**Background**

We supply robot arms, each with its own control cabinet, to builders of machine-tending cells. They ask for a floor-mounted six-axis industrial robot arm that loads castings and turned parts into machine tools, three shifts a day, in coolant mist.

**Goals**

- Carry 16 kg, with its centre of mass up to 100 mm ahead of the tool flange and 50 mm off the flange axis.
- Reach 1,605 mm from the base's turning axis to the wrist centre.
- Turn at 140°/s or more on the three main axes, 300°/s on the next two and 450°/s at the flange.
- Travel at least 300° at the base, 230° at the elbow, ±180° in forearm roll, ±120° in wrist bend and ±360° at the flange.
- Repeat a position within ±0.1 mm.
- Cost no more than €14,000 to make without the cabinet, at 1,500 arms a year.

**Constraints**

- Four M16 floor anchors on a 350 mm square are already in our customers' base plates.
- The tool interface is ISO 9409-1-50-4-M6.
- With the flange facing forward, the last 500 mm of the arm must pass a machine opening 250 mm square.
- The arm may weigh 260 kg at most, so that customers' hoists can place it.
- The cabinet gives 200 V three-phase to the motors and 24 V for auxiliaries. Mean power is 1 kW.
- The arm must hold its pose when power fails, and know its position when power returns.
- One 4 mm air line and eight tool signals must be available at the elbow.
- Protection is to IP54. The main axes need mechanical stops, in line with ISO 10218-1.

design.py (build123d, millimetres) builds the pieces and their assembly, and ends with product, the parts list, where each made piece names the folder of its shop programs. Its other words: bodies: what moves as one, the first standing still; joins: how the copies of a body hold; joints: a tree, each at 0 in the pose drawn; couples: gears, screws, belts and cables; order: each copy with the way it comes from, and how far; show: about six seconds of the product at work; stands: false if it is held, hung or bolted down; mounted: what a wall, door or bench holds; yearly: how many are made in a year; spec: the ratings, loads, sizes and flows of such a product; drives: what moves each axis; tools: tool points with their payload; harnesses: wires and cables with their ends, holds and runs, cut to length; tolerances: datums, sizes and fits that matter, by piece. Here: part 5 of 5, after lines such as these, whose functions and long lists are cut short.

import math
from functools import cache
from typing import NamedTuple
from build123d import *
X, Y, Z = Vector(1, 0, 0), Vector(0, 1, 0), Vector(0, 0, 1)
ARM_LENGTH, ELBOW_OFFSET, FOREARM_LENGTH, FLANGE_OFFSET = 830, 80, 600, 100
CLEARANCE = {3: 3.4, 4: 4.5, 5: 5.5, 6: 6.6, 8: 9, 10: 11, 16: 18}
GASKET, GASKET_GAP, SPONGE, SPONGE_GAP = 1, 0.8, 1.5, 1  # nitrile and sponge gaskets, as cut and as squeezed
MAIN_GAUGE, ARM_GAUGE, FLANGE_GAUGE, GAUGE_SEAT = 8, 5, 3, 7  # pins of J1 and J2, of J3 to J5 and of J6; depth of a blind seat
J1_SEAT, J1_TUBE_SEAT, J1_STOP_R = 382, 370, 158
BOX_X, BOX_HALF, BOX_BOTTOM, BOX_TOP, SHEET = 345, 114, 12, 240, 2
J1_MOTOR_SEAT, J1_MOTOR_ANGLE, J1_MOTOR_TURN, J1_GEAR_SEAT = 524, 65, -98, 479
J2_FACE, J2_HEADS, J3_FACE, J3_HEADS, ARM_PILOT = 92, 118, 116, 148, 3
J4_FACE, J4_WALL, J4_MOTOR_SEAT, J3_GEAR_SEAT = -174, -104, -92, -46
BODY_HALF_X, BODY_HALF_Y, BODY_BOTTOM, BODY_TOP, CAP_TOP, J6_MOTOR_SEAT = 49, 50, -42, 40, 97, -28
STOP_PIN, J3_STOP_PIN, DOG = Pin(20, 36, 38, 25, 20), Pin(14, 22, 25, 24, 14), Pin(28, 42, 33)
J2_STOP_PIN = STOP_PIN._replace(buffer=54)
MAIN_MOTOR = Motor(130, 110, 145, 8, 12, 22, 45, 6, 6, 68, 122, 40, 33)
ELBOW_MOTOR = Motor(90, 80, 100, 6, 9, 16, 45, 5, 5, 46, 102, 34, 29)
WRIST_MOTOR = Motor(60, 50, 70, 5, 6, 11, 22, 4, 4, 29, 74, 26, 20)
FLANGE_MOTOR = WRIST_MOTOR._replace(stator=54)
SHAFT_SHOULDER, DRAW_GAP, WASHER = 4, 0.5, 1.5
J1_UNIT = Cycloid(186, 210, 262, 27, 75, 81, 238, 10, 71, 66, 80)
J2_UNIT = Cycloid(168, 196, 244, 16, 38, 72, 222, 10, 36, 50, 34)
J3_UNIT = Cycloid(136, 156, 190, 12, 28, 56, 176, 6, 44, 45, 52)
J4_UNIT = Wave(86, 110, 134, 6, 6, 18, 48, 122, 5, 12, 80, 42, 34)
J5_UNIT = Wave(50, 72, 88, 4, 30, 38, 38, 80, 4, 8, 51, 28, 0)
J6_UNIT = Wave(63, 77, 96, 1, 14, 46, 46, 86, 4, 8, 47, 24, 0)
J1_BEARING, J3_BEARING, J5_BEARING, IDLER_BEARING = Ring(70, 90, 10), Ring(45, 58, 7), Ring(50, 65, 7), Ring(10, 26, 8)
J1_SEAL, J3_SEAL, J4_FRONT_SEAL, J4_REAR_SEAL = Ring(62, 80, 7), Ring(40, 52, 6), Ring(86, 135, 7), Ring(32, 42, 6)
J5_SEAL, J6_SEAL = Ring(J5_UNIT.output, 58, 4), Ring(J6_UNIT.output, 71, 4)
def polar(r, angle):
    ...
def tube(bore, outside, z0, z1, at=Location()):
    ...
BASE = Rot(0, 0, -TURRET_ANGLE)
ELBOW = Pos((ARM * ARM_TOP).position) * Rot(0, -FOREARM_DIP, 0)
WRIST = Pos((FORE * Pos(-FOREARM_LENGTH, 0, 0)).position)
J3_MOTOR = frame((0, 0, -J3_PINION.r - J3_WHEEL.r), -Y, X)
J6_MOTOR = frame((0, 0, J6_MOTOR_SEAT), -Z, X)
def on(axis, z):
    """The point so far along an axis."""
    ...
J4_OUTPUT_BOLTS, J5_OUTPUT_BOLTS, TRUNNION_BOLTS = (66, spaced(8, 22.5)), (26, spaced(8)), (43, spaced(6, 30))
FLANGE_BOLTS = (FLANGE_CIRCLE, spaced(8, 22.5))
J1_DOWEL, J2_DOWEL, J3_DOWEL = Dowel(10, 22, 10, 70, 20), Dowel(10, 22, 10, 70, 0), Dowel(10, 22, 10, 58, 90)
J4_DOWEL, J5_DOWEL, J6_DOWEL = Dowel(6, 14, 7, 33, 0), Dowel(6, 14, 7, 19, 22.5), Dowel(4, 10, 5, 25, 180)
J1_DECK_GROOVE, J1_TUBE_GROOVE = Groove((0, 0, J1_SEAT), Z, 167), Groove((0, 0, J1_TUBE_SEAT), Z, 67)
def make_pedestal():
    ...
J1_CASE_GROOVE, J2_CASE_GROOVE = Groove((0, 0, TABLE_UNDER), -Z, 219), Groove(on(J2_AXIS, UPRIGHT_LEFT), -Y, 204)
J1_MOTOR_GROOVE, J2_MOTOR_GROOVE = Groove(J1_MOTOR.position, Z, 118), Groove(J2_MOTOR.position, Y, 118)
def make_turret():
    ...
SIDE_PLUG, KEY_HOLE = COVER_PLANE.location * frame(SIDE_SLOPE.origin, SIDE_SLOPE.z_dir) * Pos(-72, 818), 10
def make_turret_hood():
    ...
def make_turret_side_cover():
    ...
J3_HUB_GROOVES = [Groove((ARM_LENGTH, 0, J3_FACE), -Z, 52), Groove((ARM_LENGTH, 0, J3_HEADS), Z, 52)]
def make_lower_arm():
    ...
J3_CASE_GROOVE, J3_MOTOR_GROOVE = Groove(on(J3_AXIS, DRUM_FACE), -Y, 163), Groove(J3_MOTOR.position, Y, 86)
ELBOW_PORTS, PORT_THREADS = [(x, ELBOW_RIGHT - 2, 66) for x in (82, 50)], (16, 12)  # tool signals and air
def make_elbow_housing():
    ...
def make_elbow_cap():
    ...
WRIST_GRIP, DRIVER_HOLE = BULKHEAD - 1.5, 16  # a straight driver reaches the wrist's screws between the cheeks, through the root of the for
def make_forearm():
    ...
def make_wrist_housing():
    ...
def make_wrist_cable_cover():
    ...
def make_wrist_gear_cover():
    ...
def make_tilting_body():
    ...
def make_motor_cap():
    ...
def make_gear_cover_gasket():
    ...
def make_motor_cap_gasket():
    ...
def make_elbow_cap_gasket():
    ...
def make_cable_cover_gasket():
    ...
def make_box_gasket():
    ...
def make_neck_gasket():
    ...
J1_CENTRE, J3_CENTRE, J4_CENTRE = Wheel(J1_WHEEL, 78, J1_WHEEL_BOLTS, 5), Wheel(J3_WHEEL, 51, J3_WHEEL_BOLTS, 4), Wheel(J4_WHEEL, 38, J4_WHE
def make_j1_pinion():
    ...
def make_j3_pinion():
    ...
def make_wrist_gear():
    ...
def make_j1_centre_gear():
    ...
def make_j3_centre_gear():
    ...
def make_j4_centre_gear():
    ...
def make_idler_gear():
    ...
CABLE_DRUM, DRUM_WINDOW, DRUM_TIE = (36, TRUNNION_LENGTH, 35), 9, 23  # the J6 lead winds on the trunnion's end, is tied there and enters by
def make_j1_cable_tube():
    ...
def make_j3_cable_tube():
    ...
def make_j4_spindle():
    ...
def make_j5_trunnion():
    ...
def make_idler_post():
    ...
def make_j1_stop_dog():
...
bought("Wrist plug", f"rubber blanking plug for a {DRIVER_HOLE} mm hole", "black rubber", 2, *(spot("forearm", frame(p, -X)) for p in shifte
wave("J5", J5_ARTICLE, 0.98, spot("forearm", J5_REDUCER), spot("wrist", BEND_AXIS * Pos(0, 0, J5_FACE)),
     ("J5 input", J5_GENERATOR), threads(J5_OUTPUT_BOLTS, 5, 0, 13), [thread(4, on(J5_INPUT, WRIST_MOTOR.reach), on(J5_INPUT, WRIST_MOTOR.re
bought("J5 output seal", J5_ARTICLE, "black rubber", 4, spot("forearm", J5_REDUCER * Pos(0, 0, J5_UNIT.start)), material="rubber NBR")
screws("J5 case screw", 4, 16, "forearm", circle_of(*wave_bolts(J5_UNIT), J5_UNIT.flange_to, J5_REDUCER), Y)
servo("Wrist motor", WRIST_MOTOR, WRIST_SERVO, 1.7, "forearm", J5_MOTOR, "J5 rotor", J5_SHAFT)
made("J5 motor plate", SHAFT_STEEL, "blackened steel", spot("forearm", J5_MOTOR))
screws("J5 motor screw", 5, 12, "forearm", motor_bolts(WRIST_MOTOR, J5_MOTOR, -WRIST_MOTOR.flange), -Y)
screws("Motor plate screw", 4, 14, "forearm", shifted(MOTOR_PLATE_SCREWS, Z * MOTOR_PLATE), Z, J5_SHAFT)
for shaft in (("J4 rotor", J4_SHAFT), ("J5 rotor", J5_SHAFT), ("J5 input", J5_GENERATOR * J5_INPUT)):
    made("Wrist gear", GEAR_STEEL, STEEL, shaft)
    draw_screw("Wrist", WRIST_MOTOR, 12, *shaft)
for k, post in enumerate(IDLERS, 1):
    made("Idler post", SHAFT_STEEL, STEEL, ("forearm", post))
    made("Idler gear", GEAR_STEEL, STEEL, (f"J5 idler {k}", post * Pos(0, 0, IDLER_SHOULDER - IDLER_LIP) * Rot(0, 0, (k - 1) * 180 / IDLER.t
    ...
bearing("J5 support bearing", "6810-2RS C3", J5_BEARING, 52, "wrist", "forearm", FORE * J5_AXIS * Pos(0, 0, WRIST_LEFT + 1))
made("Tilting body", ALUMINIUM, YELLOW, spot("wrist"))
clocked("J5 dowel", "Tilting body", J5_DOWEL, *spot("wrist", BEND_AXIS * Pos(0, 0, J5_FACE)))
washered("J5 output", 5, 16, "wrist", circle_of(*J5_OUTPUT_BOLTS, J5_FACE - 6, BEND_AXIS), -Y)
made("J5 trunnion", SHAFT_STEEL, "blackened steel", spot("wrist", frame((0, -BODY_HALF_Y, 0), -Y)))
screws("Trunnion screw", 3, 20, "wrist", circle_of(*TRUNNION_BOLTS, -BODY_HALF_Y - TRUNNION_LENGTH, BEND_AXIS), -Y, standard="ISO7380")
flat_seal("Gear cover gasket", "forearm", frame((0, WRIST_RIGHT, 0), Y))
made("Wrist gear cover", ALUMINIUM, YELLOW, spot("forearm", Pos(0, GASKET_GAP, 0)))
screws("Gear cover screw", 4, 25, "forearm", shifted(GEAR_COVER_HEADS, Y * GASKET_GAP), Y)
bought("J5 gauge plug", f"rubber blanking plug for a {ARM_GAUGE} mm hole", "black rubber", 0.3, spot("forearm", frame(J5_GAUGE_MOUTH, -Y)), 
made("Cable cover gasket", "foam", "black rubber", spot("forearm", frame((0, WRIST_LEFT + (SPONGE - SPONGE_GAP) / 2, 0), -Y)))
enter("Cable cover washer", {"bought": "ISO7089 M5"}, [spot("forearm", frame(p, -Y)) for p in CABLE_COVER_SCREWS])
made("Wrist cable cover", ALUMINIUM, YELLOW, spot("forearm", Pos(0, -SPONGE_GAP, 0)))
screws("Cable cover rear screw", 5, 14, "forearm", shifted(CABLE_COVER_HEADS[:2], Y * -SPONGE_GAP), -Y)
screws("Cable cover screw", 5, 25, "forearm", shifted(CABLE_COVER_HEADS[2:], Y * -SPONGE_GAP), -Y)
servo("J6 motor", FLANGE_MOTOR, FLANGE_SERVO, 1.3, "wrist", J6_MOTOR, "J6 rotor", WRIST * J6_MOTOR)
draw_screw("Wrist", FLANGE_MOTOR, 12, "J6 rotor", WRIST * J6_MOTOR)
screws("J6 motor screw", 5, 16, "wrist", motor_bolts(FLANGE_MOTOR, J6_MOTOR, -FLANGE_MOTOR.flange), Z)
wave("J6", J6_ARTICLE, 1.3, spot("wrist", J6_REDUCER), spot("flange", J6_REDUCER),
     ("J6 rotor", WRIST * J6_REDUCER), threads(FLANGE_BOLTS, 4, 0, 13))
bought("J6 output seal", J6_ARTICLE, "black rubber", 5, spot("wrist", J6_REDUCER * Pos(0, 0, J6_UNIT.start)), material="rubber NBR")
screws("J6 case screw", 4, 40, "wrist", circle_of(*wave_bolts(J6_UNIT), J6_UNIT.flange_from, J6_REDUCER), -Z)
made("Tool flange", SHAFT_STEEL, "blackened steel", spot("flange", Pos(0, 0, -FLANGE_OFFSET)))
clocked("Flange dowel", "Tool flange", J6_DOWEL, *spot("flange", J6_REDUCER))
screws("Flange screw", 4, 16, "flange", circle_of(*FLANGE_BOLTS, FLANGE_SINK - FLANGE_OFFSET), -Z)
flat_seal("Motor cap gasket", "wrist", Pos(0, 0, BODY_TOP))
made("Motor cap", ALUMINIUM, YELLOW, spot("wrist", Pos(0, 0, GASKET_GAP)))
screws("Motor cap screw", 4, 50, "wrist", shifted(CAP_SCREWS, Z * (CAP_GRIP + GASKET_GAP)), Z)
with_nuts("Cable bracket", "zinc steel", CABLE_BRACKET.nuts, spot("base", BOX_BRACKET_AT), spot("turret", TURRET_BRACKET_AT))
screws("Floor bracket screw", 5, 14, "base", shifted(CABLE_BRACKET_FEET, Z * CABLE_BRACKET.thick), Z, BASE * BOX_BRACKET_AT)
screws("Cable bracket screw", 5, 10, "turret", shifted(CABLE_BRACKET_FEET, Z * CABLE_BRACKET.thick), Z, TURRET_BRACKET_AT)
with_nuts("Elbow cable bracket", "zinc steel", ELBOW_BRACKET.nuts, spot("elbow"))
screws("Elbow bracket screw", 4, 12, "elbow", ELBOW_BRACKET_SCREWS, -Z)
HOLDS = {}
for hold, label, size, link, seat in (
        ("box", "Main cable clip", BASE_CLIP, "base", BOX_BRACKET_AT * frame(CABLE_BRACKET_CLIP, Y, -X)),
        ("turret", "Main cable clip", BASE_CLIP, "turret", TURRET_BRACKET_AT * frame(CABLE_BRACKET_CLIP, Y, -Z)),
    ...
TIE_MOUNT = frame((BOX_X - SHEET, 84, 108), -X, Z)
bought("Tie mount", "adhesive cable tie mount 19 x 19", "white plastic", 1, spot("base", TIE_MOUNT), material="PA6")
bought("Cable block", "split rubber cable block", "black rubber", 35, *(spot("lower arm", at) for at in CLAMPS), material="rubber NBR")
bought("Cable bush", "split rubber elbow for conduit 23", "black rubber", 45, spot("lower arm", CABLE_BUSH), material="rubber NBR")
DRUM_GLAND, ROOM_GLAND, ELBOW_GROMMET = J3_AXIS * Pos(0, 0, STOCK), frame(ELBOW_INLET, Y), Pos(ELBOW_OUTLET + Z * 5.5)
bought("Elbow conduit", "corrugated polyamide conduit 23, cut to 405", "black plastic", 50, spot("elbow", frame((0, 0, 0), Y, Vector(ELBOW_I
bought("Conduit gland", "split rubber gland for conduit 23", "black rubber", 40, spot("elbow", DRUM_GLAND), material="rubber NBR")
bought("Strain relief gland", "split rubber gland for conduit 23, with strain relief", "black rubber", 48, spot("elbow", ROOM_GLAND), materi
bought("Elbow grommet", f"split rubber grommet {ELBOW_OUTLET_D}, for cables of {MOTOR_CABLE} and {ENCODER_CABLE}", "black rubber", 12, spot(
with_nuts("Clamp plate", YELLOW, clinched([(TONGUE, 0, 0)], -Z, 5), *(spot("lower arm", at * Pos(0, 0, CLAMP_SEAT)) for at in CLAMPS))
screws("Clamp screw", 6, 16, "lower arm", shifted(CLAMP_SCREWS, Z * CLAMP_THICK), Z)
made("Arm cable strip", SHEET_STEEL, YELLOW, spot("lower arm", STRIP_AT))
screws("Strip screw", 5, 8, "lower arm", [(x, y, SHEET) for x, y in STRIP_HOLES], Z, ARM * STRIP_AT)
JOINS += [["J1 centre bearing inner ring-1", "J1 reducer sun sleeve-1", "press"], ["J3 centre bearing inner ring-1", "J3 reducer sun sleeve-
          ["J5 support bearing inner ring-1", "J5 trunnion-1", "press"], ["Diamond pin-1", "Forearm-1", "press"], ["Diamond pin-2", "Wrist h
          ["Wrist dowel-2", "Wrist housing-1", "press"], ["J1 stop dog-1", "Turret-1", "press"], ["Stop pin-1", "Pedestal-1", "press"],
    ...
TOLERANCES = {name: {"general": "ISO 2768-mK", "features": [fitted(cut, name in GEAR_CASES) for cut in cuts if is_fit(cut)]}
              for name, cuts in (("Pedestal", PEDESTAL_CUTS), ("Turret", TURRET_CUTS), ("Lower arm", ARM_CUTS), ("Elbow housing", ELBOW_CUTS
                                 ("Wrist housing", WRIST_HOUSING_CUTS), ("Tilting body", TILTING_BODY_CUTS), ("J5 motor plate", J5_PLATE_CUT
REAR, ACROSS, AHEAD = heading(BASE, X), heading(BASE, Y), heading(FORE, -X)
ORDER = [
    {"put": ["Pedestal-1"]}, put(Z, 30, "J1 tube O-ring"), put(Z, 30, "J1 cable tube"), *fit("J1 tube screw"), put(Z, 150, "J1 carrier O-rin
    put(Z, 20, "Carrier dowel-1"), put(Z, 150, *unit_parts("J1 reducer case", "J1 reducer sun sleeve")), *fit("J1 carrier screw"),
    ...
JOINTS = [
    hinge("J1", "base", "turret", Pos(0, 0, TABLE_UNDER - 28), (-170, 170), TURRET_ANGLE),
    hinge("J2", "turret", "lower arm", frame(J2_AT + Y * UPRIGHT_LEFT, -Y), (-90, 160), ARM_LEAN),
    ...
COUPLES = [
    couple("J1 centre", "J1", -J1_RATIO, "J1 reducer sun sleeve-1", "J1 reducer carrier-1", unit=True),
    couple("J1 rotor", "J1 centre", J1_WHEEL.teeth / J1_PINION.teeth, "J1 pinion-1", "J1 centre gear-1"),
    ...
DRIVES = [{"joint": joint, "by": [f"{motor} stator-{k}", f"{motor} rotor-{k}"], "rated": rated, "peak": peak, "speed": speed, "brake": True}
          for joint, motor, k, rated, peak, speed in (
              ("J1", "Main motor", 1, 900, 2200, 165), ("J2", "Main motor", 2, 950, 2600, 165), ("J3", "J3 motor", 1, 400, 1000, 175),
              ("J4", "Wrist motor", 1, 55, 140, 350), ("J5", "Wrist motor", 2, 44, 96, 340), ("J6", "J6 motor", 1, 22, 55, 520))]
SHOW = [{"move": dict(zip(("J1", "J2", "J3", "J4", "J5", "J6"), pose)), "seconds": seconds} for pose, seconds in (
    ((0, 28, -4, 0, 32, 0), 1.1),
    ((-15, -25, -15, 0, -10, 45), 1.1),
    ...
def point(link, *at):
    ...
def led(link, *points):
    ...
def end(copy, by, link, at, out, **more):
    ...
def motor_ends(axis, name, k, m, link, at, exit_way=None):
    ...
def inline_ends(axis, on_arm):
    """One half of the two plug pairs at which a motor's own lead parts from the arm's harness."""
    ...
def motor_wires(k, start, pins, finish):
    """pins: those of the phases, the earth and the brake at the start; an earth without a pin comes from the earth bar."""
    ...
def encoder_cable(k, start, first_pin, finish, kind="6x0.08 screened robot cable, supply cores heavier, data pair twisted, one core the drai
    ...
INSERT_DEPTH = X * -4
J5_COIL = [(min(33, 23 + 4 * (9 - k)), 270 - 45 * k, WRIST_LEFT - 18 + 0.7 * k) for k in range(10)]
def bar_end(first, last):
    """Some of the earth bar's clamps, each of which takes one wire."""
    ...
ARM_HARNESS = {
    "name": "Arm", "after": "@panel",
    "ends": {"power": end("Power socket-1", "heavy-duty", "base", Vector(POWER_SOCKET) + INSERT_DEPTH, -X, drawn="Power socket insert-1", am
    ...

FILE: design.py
J3_LEAD = {
    "name": "J3 lead", "after": "J4 motor screw-1",
    "ends": {**inline_ends("J3", False), **motor_ends("J3", "J3 motor", 1, ELBOW_MOTOR, "elbow", J3_MOTOR, Z)},
    "holds": {f"{name} grommet": {"by": "Elbow grommet-1", "at": (ELBOW * ELBOW_GROMMET * Pos(x, y)).position, "along": heading(ELBOW)} for name, (x, y, _) in GROMMET_WAYS.items()},
    "runs": [["power", 145, *led("elbow", (62, 75, 96), (42, 74, 130)), "J3 power grommet", 105, "J3 power"],
             ["encoder", 170, *led("elbow", (62, 6, 128), (54, 30, 94), (47, 68, 62)), "J3 encoder grommet", 138, "J3 encoder"]],
    "cables": [{"kind": "4x1 + 2x0.25 screened servo cable", "d": MOTOR_CABLE, "from": "power", "to": "J3 power",
                "cores": [[net, str(pin), str(pin), colour, amps] for pin, (net, colour, amps) in enumerate((
                    ("U3", "red", 6), ("V3", "white", 6), ("W3", "black", 6), ("PE", "green-yellow", 0), ("BK+3", "yellow 0.25 mm2", 0.5), ("BK-3", "blue 0.25 mm2", 0.5)), 1)]},
               encoder_cable(3, "encoder", 1, "J3 encoder")]}
J6_LEAD = {
    "name": "J6 lead", "after": "J6 motor screw-1",
    "ends": {**inline_ends("J6", False), **motor_ends("J6", "J6 motor", 1, FLANGE_MOTOR, "wrist", J6_MOTOR)},
    "holds": {"cheek": HOLDS["cheek"], "trunnion": {"tie": "J5 trunnion-1", "at": point("wrist", -CABLE_DRUM[0] / 2 - 3.6, -BODY_HALF_Y - DRUM_TIE, 0), "along": Z},
              "motor": {"at": point("wrist", 0, -34, 36), "along": Z}},
    "runs": [["power", 90, *led("forearm", (-460, -66, -24)), "cheek"], ["encoder", 110, *led("forearm", (-452, -60, 20), (-462, -72, -6)), "cheek"],
             {"via": ["cheek", 380, *led("forearm", *((x - FOREARM_LENGTH, y, z) for r, angle, y in J5_COIL for x, z in [polar(r, angle)])), "trunnion",
                      126, *led("wrist", (-12, -72, 17), (4, -72, 13), (11, -67, 0), (3, -55, -10), (0, -37, 6)), "motor"], "cover": "sleeve"},
             ["motor", 98, *led("wrist", (8, -32, 62), (30, -22, 62), (36, -11, 42)), "J6 power"], ["motor", 94, *led("wrist", (0, -28, 74), (12, -6, 84), (26, 8, 78)), "J6 encoder"]],
    "wires": motor_wires(6, "power", range(1, 7), "J6 power"),
    # Two thin cables for the encoder, which bear the coil's bend: one for its supplies, one for its data pair and the drain wires
    "cables": [encoder_cable(6, "encoder", 1, "J6 encoder", f"3x0.08 screened robot cable, {use}", 2.2, pins, "") for use, pins in (("supplies", range(3)), ("data pair twisted", range(3, 6)))]}
EARTH_LINKS = [{"name": f"{name} earth", "after": "Socket screw-1", "ends": {"bar": bar_end(way, way), "terminal": terminal},
                "runs": [["bar", length, *led("base", via), "terminal"]], "wires": [["PE", "bar.1", "terminal.1", f"{size} green-yellow"]]}
               for name, way, terminal, length, via, size in (
                   ("Socket", 10, end("Power socket insert-1", "ferrule", "base", Vector(POWER_SOCKET) + INSERT_DEPTH + Y * (POWER_HOUSING.insert - 5), -X), 70, (312, 22, 62), "4 mm2"),
                   ("Panel", 11, end("Panel earth screw-1", "ring M5", "base", Vector(EARTH_STUD) + Z * SERRATED, Y, row=Z), 90, (314, -8, 46), "AWG14"))]
SIGNAL_LINK = {
    "name": "Signal link", "after": "Socket screw-1",
    "ends": {"board": {"board": "Encoder board-1", "ref": "J2"},
             "socket": end("Signal socket-1", "heavy-duty", "base", Vector(SIGNAL_SOCKET) + INSERT_DEPTH, -X, drawn="Signal socket insert-1", amps=10)},
    "runs": [{"via": ["board", 150, *led("base", (280, 76, 86), (300, 35, 132)), "socket"], "cover": "twisted"}],
    "wires": [[net, f"board.{pin}", f"socket.{pin}", f"AWG24 {'red' if '24V' in net else 'black' if net == 'GND' else 'blue' if pin % 2 else 'white'}", 0.02 if "SD" in net else 0.1]
              for pin, net in enumerate(CONTROLLER_PINS, 1)]}
BATTERY_LINK = {
    "name": "Battery link", "after": "Socket screw-1",
    "ends": {"board": {"board": "Encoder board-1", "ref": "J3"}, "case": end("Battery case-1", "lead", "base", Vector(BATTERY_AT) + (-40, 58, 0), Y, pitch=4, row=Z)},
    "holds": {"panel": {"tie": "Tie mount-1", "at": on(BASE * TIE_MOUNT, 6.5), "along": Z}},
    "runs": [{"via": ["board", 92, "panel", 112, "case"], "cover": "twisted"}],
    "wires": [["BAT", "board.1", "case.1", "AWG24 red", 0.01], ["GND", "board.2", "case.2", "AWG24 black", 0.01]]}
CABINET_LEADS = [{
    "name": f"{name} lead",
    "ends": {"plug": end(f"{name} socket-1", "heavy-duty", "base", Vector(at) + X * (SOCKET_HEIGHT + HOOD_HEIGHT + HOOD_GLAND), X, drawn=f"{name} plug hood-1", amps=contact, keyed="by its size"),
             "cabinet": {"by": "open", "at": point("base", 950, y, d / 2 + 0.5), "out": -REAR}},
    "runs": [["plug", 490 + 15 * k, *led("base", (800, y, d / 2 + 2)), "cabinet"]],
    "cables": [{"kind": kind, "d": d, "from": "plug", "to": "cabinet", "amps": amps}]}
    for k, (name, at, y, kind, d, amps, contact) in enumerate((
        ("Power", POWER_SOCKET, -30, "10x2.5 + 21x0.75 screened black cable, brake pairs screened apart", 23, 12, 40),
        ("Signal", SIGNAL_SOCKET, 10, "16x0.5 screened black cable", 15, 0.1, 10)), 1)]
HARNESSES = [ARM_HARNESS, J3_LEAD, J6_LEAD, *EARTH_LINKS, SIGNAL_LINK, BATTERY_LINK, *CABINET_LEADS]

if __name__ == "__main__":
    def placed(name, shape):
        return [at * shape for at in PLACES[name]]

    assembly = Compound(children=[
        *placed("Pedestal", make_pedestal()),  # Pedestal
        *placed("J1 cable tube", make_j1_cable_tube()),  # J1 cable tube
        *placed("J1 tube screw", screw("ISO4762", 5, 12)),  # J1 tube screw
        *placed("J1 stop block", make_j1_stop_block()),  # J1 stop block
        *placed("J1 stop screw", screw("ISO4762", 10, 30)),  # J1 stop screw
        *placed("Stop pin", make_stop_pin()),  # Stop pin
        *placed("J3 stop pin", make_j3_stop_pin()),  # J3 stop pin
        *placed("J2 stop bush", make_j2_stop_bush()),  # J2 stop bush
        *placed("J3 stop bush", make_j3_stop_bush()),  # J3 stop bush
        *placed("J2 buffer sleeve", buffer_sleeve(J2_STOP_PIN)),  # J2 buffer sleeve
        *placed("J3 buffer sleeve", buffer_sleeve(J3_STOP_PIN)),  # J3 buffer sleeve
        *placed("Buffer sleeve", buffer_sleeve(STOP_PIN)),  # Buffer sleeve
        *placed("Connector panel", make_connector_panel()),  # Connector panel
        *placed("Clinch nut M4", clinch_nut(4)),  # Clinch nut M4
        *placed("Connector box", make_connector_box()),  # Connector box
        *placed("Box side", make_box_side()),  # Box side
        *placed("Box gasket", make_box_gasket()),  # Box gasket
        *placed("Neck gasket", make_neck_gasket()),  # Neck gasket
        *placed("Rating plate", rating_plate()),  # Rating plate
        *placed("Box bracket", make_box_bracket()),  # Box bracket
        *placed("Panel screw", screw("ISO4762", 5, 10)),  # Panel screw
        *placed("Box bracket screw", screw("ISO4762", 6, 12)),  # Box bracket screw
        *placed("Box screw", screw("ISO7380", 4, 8)),  # Box screw
        *placed("Box earthing washer", serrated_washer(4)),  # Box earthing washer
        *placed("Power socket", socket_housing(POWER_HOUSING)),  # Power socket
        *placed("Signal socket", socket_housing(SIGNAL_HOUSING)),  # Signal socket
        *placed("Power socket insert", socket_insert(POWER_HOUSING)),  # Power socket insert
        *placed("Signal socket insert", socket_insert(SIGNAL_HOUSING)),  # Signal socket insert
        *placed("Power plug hood", plug_hood(POWER_HOUSING)),  # Power plug hood
        *placed("Signal plug hood", plug_hood(SIGNAL_HOUSING)),  # Signal plug hood
        *placed("Power cable gland", hood_gland()),  # Power cable gland
        *placed("Signal cable gland", hood_gland()),  # Signal cable gland
        *placed("Socket screw", screw("ISO4762", 4, 10)),  # Socket screw
        *placed("Battery case", battery_case()),  # Battery case
        *placed("Battery cap", battery_cap()),  # Battery cap
        *placed("Backup cell", tube(0, CELL_D, 0, CELL_LENGTH)),  # Backup cell
        *placed("Battery cap screw", screw("ISO4762", 4, 10)),  # Battery cap screw
        *placed("Blanking plug", blanking_plug(KEY_HOLE)),  # Blanking plug
        *placed("Tool signal socket", bulkhead(PORT_THREADS[0], 12, 4)),  # Tool signal socket
        *placed("Tool signal socket nut", bulkhead_nut(PORT_THREADS[0])),  # Tool signal socket nut
        *placed("Air union", bulkhead(PORT_THREADS[1], 10, 4)),  # Air union
        *placed("Air union nut", bulkhead_nut(PORT_THREADS[1])),  # Air union nut
        *placed("Encoder board", make_encoder_board()),  # Encoder board
        *placed("Board standoff", tube(3, STANDOFF_D, 0, SHEET + BOARD_LIFT)),  # Board standoff
        *placed("Board screw", screw("ISO4762", 3, 6)),  # Board screw
        *placed("Panel earthing washer", serrated_washer(5)),  # Panel earthing washer
        *placed("Panel earth screw", screw("ISO4762", 5, 12)),  # Panel earth screw
        *placed("Panel nut", panel_nut()),  # Panel nut
        *placed("Earth bar", earth_bar()),  # Earth bar
        *placed("Earth bar screw", screw("ISO4762", 5, 14)),  # Earth bar screw
        *placed("Earthing washer", serrated_washer(5)),  # Earthing washer
        *placed("Earth spring washer", spring_washer()),  # Earth spring washer
        *placed("Earth screw", screw("ISO4762", 5, 12)),  # Earth screw
        *placed("J1 reducer case", make_j1_reducer_case()),  # J1 reducer case
        *placed("J1 reducer main bearing", cycloid_bearing(J1_UNIT)),  # J1 reducer main bearing
        *placed("J1 reducer seal", make_j1_reducer_seal()),  # J1 reducer seal
        *placed("J1 reducer carrier", make_j1_reducer_carrier()),  # J1 reducer carrier
        *placed("J1 reducer cycloid disc", cycloid_disc(J1_UNIT)),  # J1 reducer cycloid disc
        *placed("J1 reducer crankshaft", cycloid_crank(J1_UNIT)),  # J1 reducer crankshaft
        *placed("J1 reducer sun sleeve", input_sleeve(J1_UNIT, J1_CENTRE, J1_BEARING, J1_SEAL.bore, J1_GEAR_SEAT - J1_SEAT)),  # J1 reducer sun sleeve
        *placed("J1 reducer sun bearing", sun_bearing(J1_BEARING)),  # J1 reducer sun bearing
        *placed("J1 carrier screw", screw("ISO4762", 10, 80)),  # J1 carrier screw
        *placed("J1 centre gear", make_j1_centre_gear()),  # J1 centre gear
        *placed("J1 gear screw", screw("ISO4762", 5, 16)),  # J1 gear screw
        *placed("J1 centre bearing inner ring", inner_ring(J1_BEARING)),  # J1 centre bearing inner ring
        *placed("J1 centre bearing outer ring", outer_ring(J1_BEARING)),  # J1 centre bearing outer ring
        *placed("Turret", make_turret()),  # Turret
        *placed("J1 case screw", screw("ISO4762", 10, 65)),  # J1 case screw
        *placed("J1 stop dog", make_j1_stop_dog()),  # J1 stop dog
        *placed("Carrier dowel", diamond_pin(*J1_DOWEL[:3])),  # Carrier dowel
        *placed("J1 tube seal", lip_seal(J1_SEAL)),  # J1 tube seal
        *placed("J1 tube O-ring", o_ring(J1_TUBE_GROOVE)),  # J1 tube O-ring
        *placed("J1 carrier O-ring", o_ring(J1_DECK_GROOVE)),  # J1 carrier O-ring
        *placed("J1 case O-ring", o_ring(J1_CASE_GROOVE)),  # J1 case O-ring
        *placed("Main motor O-ring", o_ring(J1_MOTOR_GROOVE)),  # Main motor O-ring
        *placed("Main motor stator", motor_stator(MAIN_MOTOR)),  # Main motor stator
        *placed("Main motor rotor", motor_rotor(MAIN_MOTOR)),  # Main motor rotor
        *placed("Main motor bearing", motor_bearing(MAIN_MOTOR)),  # Main motor bearing
        *placed("Main motor brake", motor_brake(MAIN_MOTOR)),  # Main motor brake
        *placed("Main motor encoder", motor_encoder(MAIN_MOTOR)),  # Main motor encoder
        *placed("J1 pinion", make_j1_pinion()),  # J1 pinion
        *placed("Main draw washer", draw_washer(MAIN_MOTOR)),  # Main draw washer
        *placed("Main draw screw, thread lock", screw("ISO4762", 6, 16)),  # Main draw screw, thread lock
        *placed("J1 motor screw", screw("ISO4762", 8, 25)),  # J1 motor screw
        *placed("Grease plug", grease_plug()),  # Grease plug
        *placed("J2 reducer case", make_j2_reducer_case()),  # J2 reducer case
        *placed("J2 reducer main bearing", cycloid_bearing(J2_UNIT)),  # J2 reducer main bearing
        *placed("J2 reducer seal", cycloid_seal(J2_UNIT)),  # J2 reducer seal
        *placed("J2 reducer carrier", make_j2_reducer_carrier()),  # J2 reducer carrier
        *placed("J2 reducer cycloid disc", cycloid_disc(J2_UNIT)),  # J2 reducer cycloid disc
        *placed("J2 reducer crankshaft", cycloid_crank(J2_UNIT)),  # J2 reducer crankshaft
        *placed("J2 case O-ring", o_ring(J2_CASE_GROOVE)),  # J2 case O-ring
        *placed("J2 case screw", screw("ISO4762", 10, 40)),  # J2 case screw
        *placed("J2 reducer input gear", make_j2_reducer_input_gear()),  # J2 reducer input gear
        *placed("J2 motor screw", screw("ISO4762", 8, 25)),  # J2 motor screw
        *placed("Lower arm", make_lower_arm()),  # Lower arm
        *placed("J2 arm screw", screw("ISO4762", 10, 45)),  # J2 arm screw
        *placed("J2 arm washer", hard_washer(10)),  # J2 arm washer
        *placed("Cover strap", make_cover_strap()),  # Cover strap
        *placed("Strap screw", screw("ISO4762", 6, 12)),  # Strap screw
        *placed("Post stud", post_stud()),  # Post stud
        *placed("Cover post", make_cover_post()),  # Cover post
        *placed("Turret hood", make_turret_hood()),  # Turret hood
        *placed("Turret side cover", make_turret_side_cover()),  # Turret side cover
        *placed("Cover washer", tube(6, 12, 0, CUSHION)),  # Cover washer
        *placed("Cover sleeve", cover_sleeve()),  # Cover sleeve
        *placed("Turret cover screw", screw("ISO7380", 4, 12)),  # Turret cover screw
        *placed("J3 reducer case", make_j3_reducer_case()),  # J3 reducer case
        *placed("J3 reducer main bearing", cycloid_bearing(J3_UNIT)),  # J3 reducer main bearing
        *placed("J3 reducer seal", cycloid_seal(J3_UNIT)),  # J3 reducer seal
        *placed("J3 reducer carrier", make_j3_reducer_carrier()),  # J3 reducer carrier
        *placed("J3 reducer cycloid disc", cycloid_disc(J3_UNIT)),  # J3 reducer cycloid disc
        *placed("J3 reducer crankshaft", cycloid_crank(J3_UNIT)),  # J3 reducer crankshaft
        *placed("J3 reducer sun sleeve", input_sleeve(J3_UNIT, J3_CENTRE, J3_BEARING, J3_SEAL.bore, J3_FACE + J3_GEAR_SEAT)),  # J3 reducer sun sleeve
        *placed("J3 reducer sun bearing", sun_bearing(J3_BEARING)),  # J3 reducer sun bearing
        *placed("J3 centre gear", make_j3_centre_gear()),  # J3 centre gear
        *placed("J3 gear screw", screw("ISO4762", 4, 12)),  # J3 gear screw
        *placed("J3 centre bearing inner ring", inner_ring(J3_BEARING)),  # J3 centre bearing inner ring
        *placed("J3 centre bearing outer ring", outer_ring(J3_BEARING)),  # J3 centre bearing outer ring
        *placed("Elbow housing", make_elbow_housing()),  # Elbow housing
        *placed("J3 case screw", screw("ISO4762", 6, 30)),  # J3 case screw
        *placed("J3 arm screw", screw("ISO4762", 10, 50)),  # J3 arm screw
        *placed("J3 arm washer", hard_washer(10)),  # J3 arm washer
        *placed("J3 cable tube", make_j3_cable_tube()),  # J3 cable tube
        *placed("J3 tube screw", screw("ISO4762", 6, 16)),  # J3 tube screw
        *placed("J3 tube seal", lip_seal(J3_SEAL)),  # J3 tube seal
        *placed("J3 hub O-ring", o_ring(J3_HUB_GROOVES[0])),  # J3 hub O-ring
        *placed("J3 case O-ring", o_ring(J3_CASE_GROOVE)),  # J3 case O-ring
        *placed("J3 motor O-ring", o_ring(J3_MOTOR_GROOVE)),  # J3 motor O-ring
        *placed("J3 motor stator", motor_stator(ELBOW_MOTOR)),  # J3 motor stator
        *placed("J3 motor rotor", motor_rotor(ELBOW_MOTOR)),  # J3 motor rotor
        *placed("J3 motor bearing", motor_bearing(ELBOW_MOTOR)),  # J3 motor bearing
        *placed("J3 motor brake", motor_brake(ELBOW_MOTOR)),  # J3 motor brake
        *placed("J3 motor encoder", motor_encoder(ELBOW_MOTOR)),  # J3 motor encoder
        *placed("J3 pinion", make_j3_pinion()),  # J3 pinion
        *placed("J3 draw washer", draw_washer(ELBOW_MOTOR)),  # J3 draw washer
        *placed("J3 draw screw, thread lock", screw("ISO4762", 5, 16)),  # J3 draw screw, thread lock
        *placed("J3 motor screw", screw("ISO4762", 6, 20)),  # J3 motor screw
        *placed("Elbow cap", make_elbow_cap()),  # Elbow cap
        *placed("Elbow cap gasket", make_elbow_cap_gasket()),  # Elbow cap gasket
        *placed("Elbow cap screw", screw("ISO4762", 5, 40)),  # Elbow cap screw
        *placed("J4 circular spline", wave_case(J4_UNIT)),  # J4 circular spline
        *placed("J4 crossed roller bearing", wave_bearing(J4_UNIT)),  # J4 crossed roller bearing
        *placed("J4 flexspline", wave_output(J4_UNIT, J4_OUTPUT_BOLTS, 6, 44, J4_DOWEL)),  # J4 flexspline
        *placed("J4 wave generator", make_j4_wave_generator()),  # J4 wave generator
        *placed("J4 centre gear", make_j4_centre_gear()),  # J4 centre gear
        *placed("J4 gear screw", screw("ISO4762", 4, 12)),  # J4 gear screw
        *placed("J4 case screw", screw("ISO4762", 5, 20)),  # J4 case screw
        *placed("J4 front seal", lip_seal(J4_FRONT_SEAL)),  # J4 front seal
        *placed("J4 rear seal", lip_seal(J4_REAR_SEAL)),  # J4 rear seal
        *placed("J4 spindle", make_j4_spindle()),  # J4 spindle
        *placed("J4 dowel", diamond_pin(*J4_DOWEL[:3])),  # J4 dowel
        *placed("J4 spindle O-ring", o_ring(SPINDLE_GLAND)),  # J4 spindle O-ring
        *placed("Wrist motor stator", motor_stator(WRIST_MOTOR)),  # Wrist motor stator
        *placed("Wrist motor rotor", motor_rotor(WRIST_MOTOR)),  # Wrist motor rotor
        *placed("Wrist motor bearing", motor_bearing(WRIST_MOTOR)),  # Wrist motor bearing
        *placed("Wrist motor brake", motor_brake(WRIST_MOTOR)),  # Wrist motor brake
        *placed("Wrist motor encoder", motor_encoder(WRIST_MOTOR)),  # Wrist motor encoder
        *placed("J4 motor screw", screw("ISO4762", 5, 14)),  # J4 motor screw
        *placed("Forearm", make_forearm()),  # Forearm
        *placed("Forearm screw", screw("ISO4762", 6, 35)),  # Forearm screw
        *placed("Forearm washer", hard_washer(6)),  # Forearm washer
        *placed("Forearm blanking screw", screw("ISO7380", 6, 6)),  # Forearm blanking screw
        *placed("Wrist housing", make_wrist_housing()),  # Wrist housing
        *placed("Wrist plug", blanking_plug(DRIVER_HOLE)),  # Wrist plug
        *placed("Wrist dowel", dowel_pin(6, 16)),  # Wrist dowel

        *placed("Diamond pin", diamond_pin(6, 16, 7)),  # Diamond pin
        *placed("Wrist housing screw", screw("ISO4762", 8, 30)),  # Wrist housing screw
        *placed("Wrist housing washer", hard_washer(8)),  # Wrist housing washer
        *placed("J5 circular spline", wave_case(J5_UNIT, J5_SEAL)),  # J5 circular spline
        *placed("J5 output seal", lip_seal(J5_SEAL)),  # J5 output seal
        *placed("J5 crossed roller bearing", wave_bearing(J5_UNIT)),  # J5 crossed roller bearing
        *placed("J5 flexspline", wave_output(J5_UNIT, J5_OUTPUT_BOLTS, 5, 0, J5_DOWEL)),  # J5 flexspline
        *placed("J5 wave generator", make_j5_wave_generator()),  # J5 wave generator
        *placed("J5 case screw", screw("ISO4762", 4, 16)),  # J5 case screw
        *placed("J5 motor plate", make_j5_motor_plate()),  # J5 motor plate
        *placed("J5 motor screw", screw("ISO4762", 5, 12)),  # J5 motor screw
        *placed("Motor plate screw", screw("ISO4762", 4, 14)),  # Motor plate screw
        *placed("Wrist gear", make_wrist_gear()),  # Wrist gear
        *placed("Wrist draw washer", draw_washer(WRIST_MOTOR)),  # Wrist draw washer
        *placed("Wrist draw screw, thread lock", screw("ISO7380", 4, 12)),  # Wrist draw screw, thread lock
        *placed("Idler post", make_idler_post()),  # Idler post
        *placed("Idler gear", make_idler_gear()),  # Idler gear
        *placed("Idler bearing inner ring", inner_ring(IDLER_BEARING)),  # Idler bearing inner ring
        *placed("Idler bearing outer ring", outer_ring(IDLER_BEARING)),  # Idler bearing outer ring
        *placed("Idler washer", tube(CLEARANCE[5], 14, 0, WASHER)),  # Idler washer
        *placed("Idler screw, thread lock", screw("ISO7380", 5, 40)),  # Idler screw, thread lock
        *placed("J5 support bearing inner ring", inner_ring(J5_BEARING)),  # J5 support bearing inner ring
        *placed("J5 support bearing outer ring", outer_ring(J5_BEARING)),  # J5 support bearing outer ring
        *placed("Tilting body", make_tilting_body()),  # Tilting body
        *placed("J5 dowel", diamond_pin(*J5_DOWEL[:3])),  # J5 dowel
        *placed("J5 output screw", screw("ISO4762", 5, 16)),  # J5 output screw
        *placed("J5 output washer", hard_washer(5)),  # J5 output washer
        *placed("J5 trunnion", make_j5_trunnion()),  # J5 trunnion
        *placed("Trunnion screw", screw("ISO7380", 3, 20)),  # Trunnion screw
        *placed("Gear cover gasket", make_gear_cover_gasket()),  # Gear cover gasket
        *placed("Wrist gear cover", make_wrist_gear_cover()),  # Wrist gear cover
        *placed("Gear cover screw", screw("ISO4762", 4, 25)),  # Gear cover screw
        *placed("Wrist cable cover", make_wrist_cable_cover()),  # Wrist cable cover
        *placed("J5 gauge plug", blanking_plug(ARM_GAUGE)),  # J5 gauge plug
        *placed("Cable cover gasket", make_cable_cover_gasket()),  # Cable cover gasket
        *placed("Cable cover washer", tube(5.3, 10, 0, SPONGE_GAP)),  # Cable cover washer
        *placed("Cable cover rear screw", screw("ISO4762", 5, 14)),  # Cable cover rear screw
        *placed("Cable cover screw", screw("ISO4762", 5, 25)),  # Cable cover screw
        *placed("J6 motor stator", motor_stator(FLANGE_MOTOR)),  # J6 motor stator
        *placed("J6 motor rotor", motor_rotor(FLANGE_MOTOR)),  # J6 motor rotor
        *placed("J6 motor bearing", motor_bearing(FLANGE_MOTOR)),  # J6 motor bearing
        *placed("J6 motor brake", motor_brake(FLANGE_MOTOR)),  # J6 motor brake
        *placed("J6 motor encoder", motor_encoder(FLANGE_MOTOR)),  # J6 motor encoder
        *placed("J6 motor screw", screw("ISO4762", 5, 16)),  # J6 motor screw
        *placed("J6 circular spline", wave_case(J6_UNIT, J6_SEAL)),  # J6 circular spline
        *placed("J6 output seal", lip_seal(J6_SEAL)),  # J6 output seal
        *placed("J6 crossed roller bearing", wave_bearing(J6_UNIT)),  # J6 crossed roller bearing
        *placed("J6 flexspline", wave_output(J6_UNIT, FLANGE_BOLTS, 4, 30, J6_DOWEL)),  # J6 flexspline
        *placed("J6 wave generator", make_j6_wave_generator()),  # J6 wave generator
        *placed("J6 case screw", screw("ISO4762", 4, 40)),  # J6 case screw
        *placed("Tool flange", make_tool_flange()),  # Tool flange
        *placed("Flange dowel", diamond_pin(*J6_DOWEL[:3])),  # Flange dowel
        *placed("Flange screw", screw("ISO4762", 4, 16)),  # Flange screw
        *placed("Motor cap", make_motor_cap()),  # Motor cap
        *placed("Motor cap gasket", make_motor_cap_gasket()),  # Motor cap gasket
        *placed("Motor cap screw", screw("ISO4762", 4, 50)),  # Motor cap screw
        *placed("Cable bracket", make_cable_bracket()),  # Cable bracket
        *placed("Clinch nut M5", clinch_nut(5)),  # Clinch nut M5
        *placed("Floor bracket screw", screw("ISO4762", 5, 14)),  # Floor bracket screw
        *placed("Cable bracket screw", screw("ISO4762", 5, 10)),  # Cable bracket screw
        *placed("Elbow cable bracket", make_elbow_cable_bracket()),  # Elbow cable bracket
        *placed("Elbow bracket screw", screw("ISO4762", 4, 12)),  # Elbow bracket screw
        *placed("Main cable clip", p_clip(BASE_CLIP)),  # Main cable clip
        *placed("Clip screw", screw("ISO4762", 5, 10)),  # Clip screw
        *placed("Outlet cable clip", p_clip(OUTLET_CLIP)),  # Outlet cable clip
        *placed("Elbow cable clip", p_clip(ELBOW_CLIP)),  # Elbow cable clip
        *placed("Wrist cable clip", p_clip(WRIST_CLIP)),  # Wrist cable clip
        *placed("Cheek cable clip", p_clip(CHEEK_CLIP)),  # Cheek cable clip
        *placed("Arm cable clip", p_clip(ARM_CLIP)),  # Arm cable clip
        *placed("Tie mount", tie_mount()),  # Tie mount
        *placed("Cable block", cable_block()),  # Cable block
        *placed("Cable bush", cable_bush()),  # Cable bush
        *placed("Elbow conduit", elbow_conduit()),  # Elbow conduit
        *placed("Conduit gland", conduit_gland(WIRE_WAY)),  # Conduit gland
        *placed("Strain relief gland", conduit_gland(15)),  # Strain relief gland
        *placed("Elbow grommet", elbow_grommet()),  # Elbow grommet
        *placed("Clamp plate", make_clamp_plate()),  # Clamp plate
        *placed("Clamp screw", screw("ISO4762", 6, 16)),  # Clamp screw
        *placed("Arm cable strip", make_arm_cable_strip()),  # Arm cable strip
        *placed("Strip screw", screw("ISO4762", 5, 8)),  # Strip screw
    ])

product = {
    "name": "Six-axis industrial robot arm",
    "yearly": 1500,
    "pieces": PIECES,
    "bodies": BODIES,
    "joins": JOINS,
    "joints": JOINTS,
    "couples": COUPLES,
    "drives": DRIVES,
    "tools": [{"on": "Tool flange-1", "at": on(WRIST, -FLANGE_OFFSET), "payload_kg": 16}],
    "harnesses": HARNESSES,
    "tolerances": TOLERANCES,
    "order": ORDER,
    "show": SHOW,
    "stands": False,
    "mounted": ["Pedestal-1"],  # on four M16 anchors, which belong to the floor
    "spec": {"grams": 220000, "volts": 200, "watts": 1000},
}
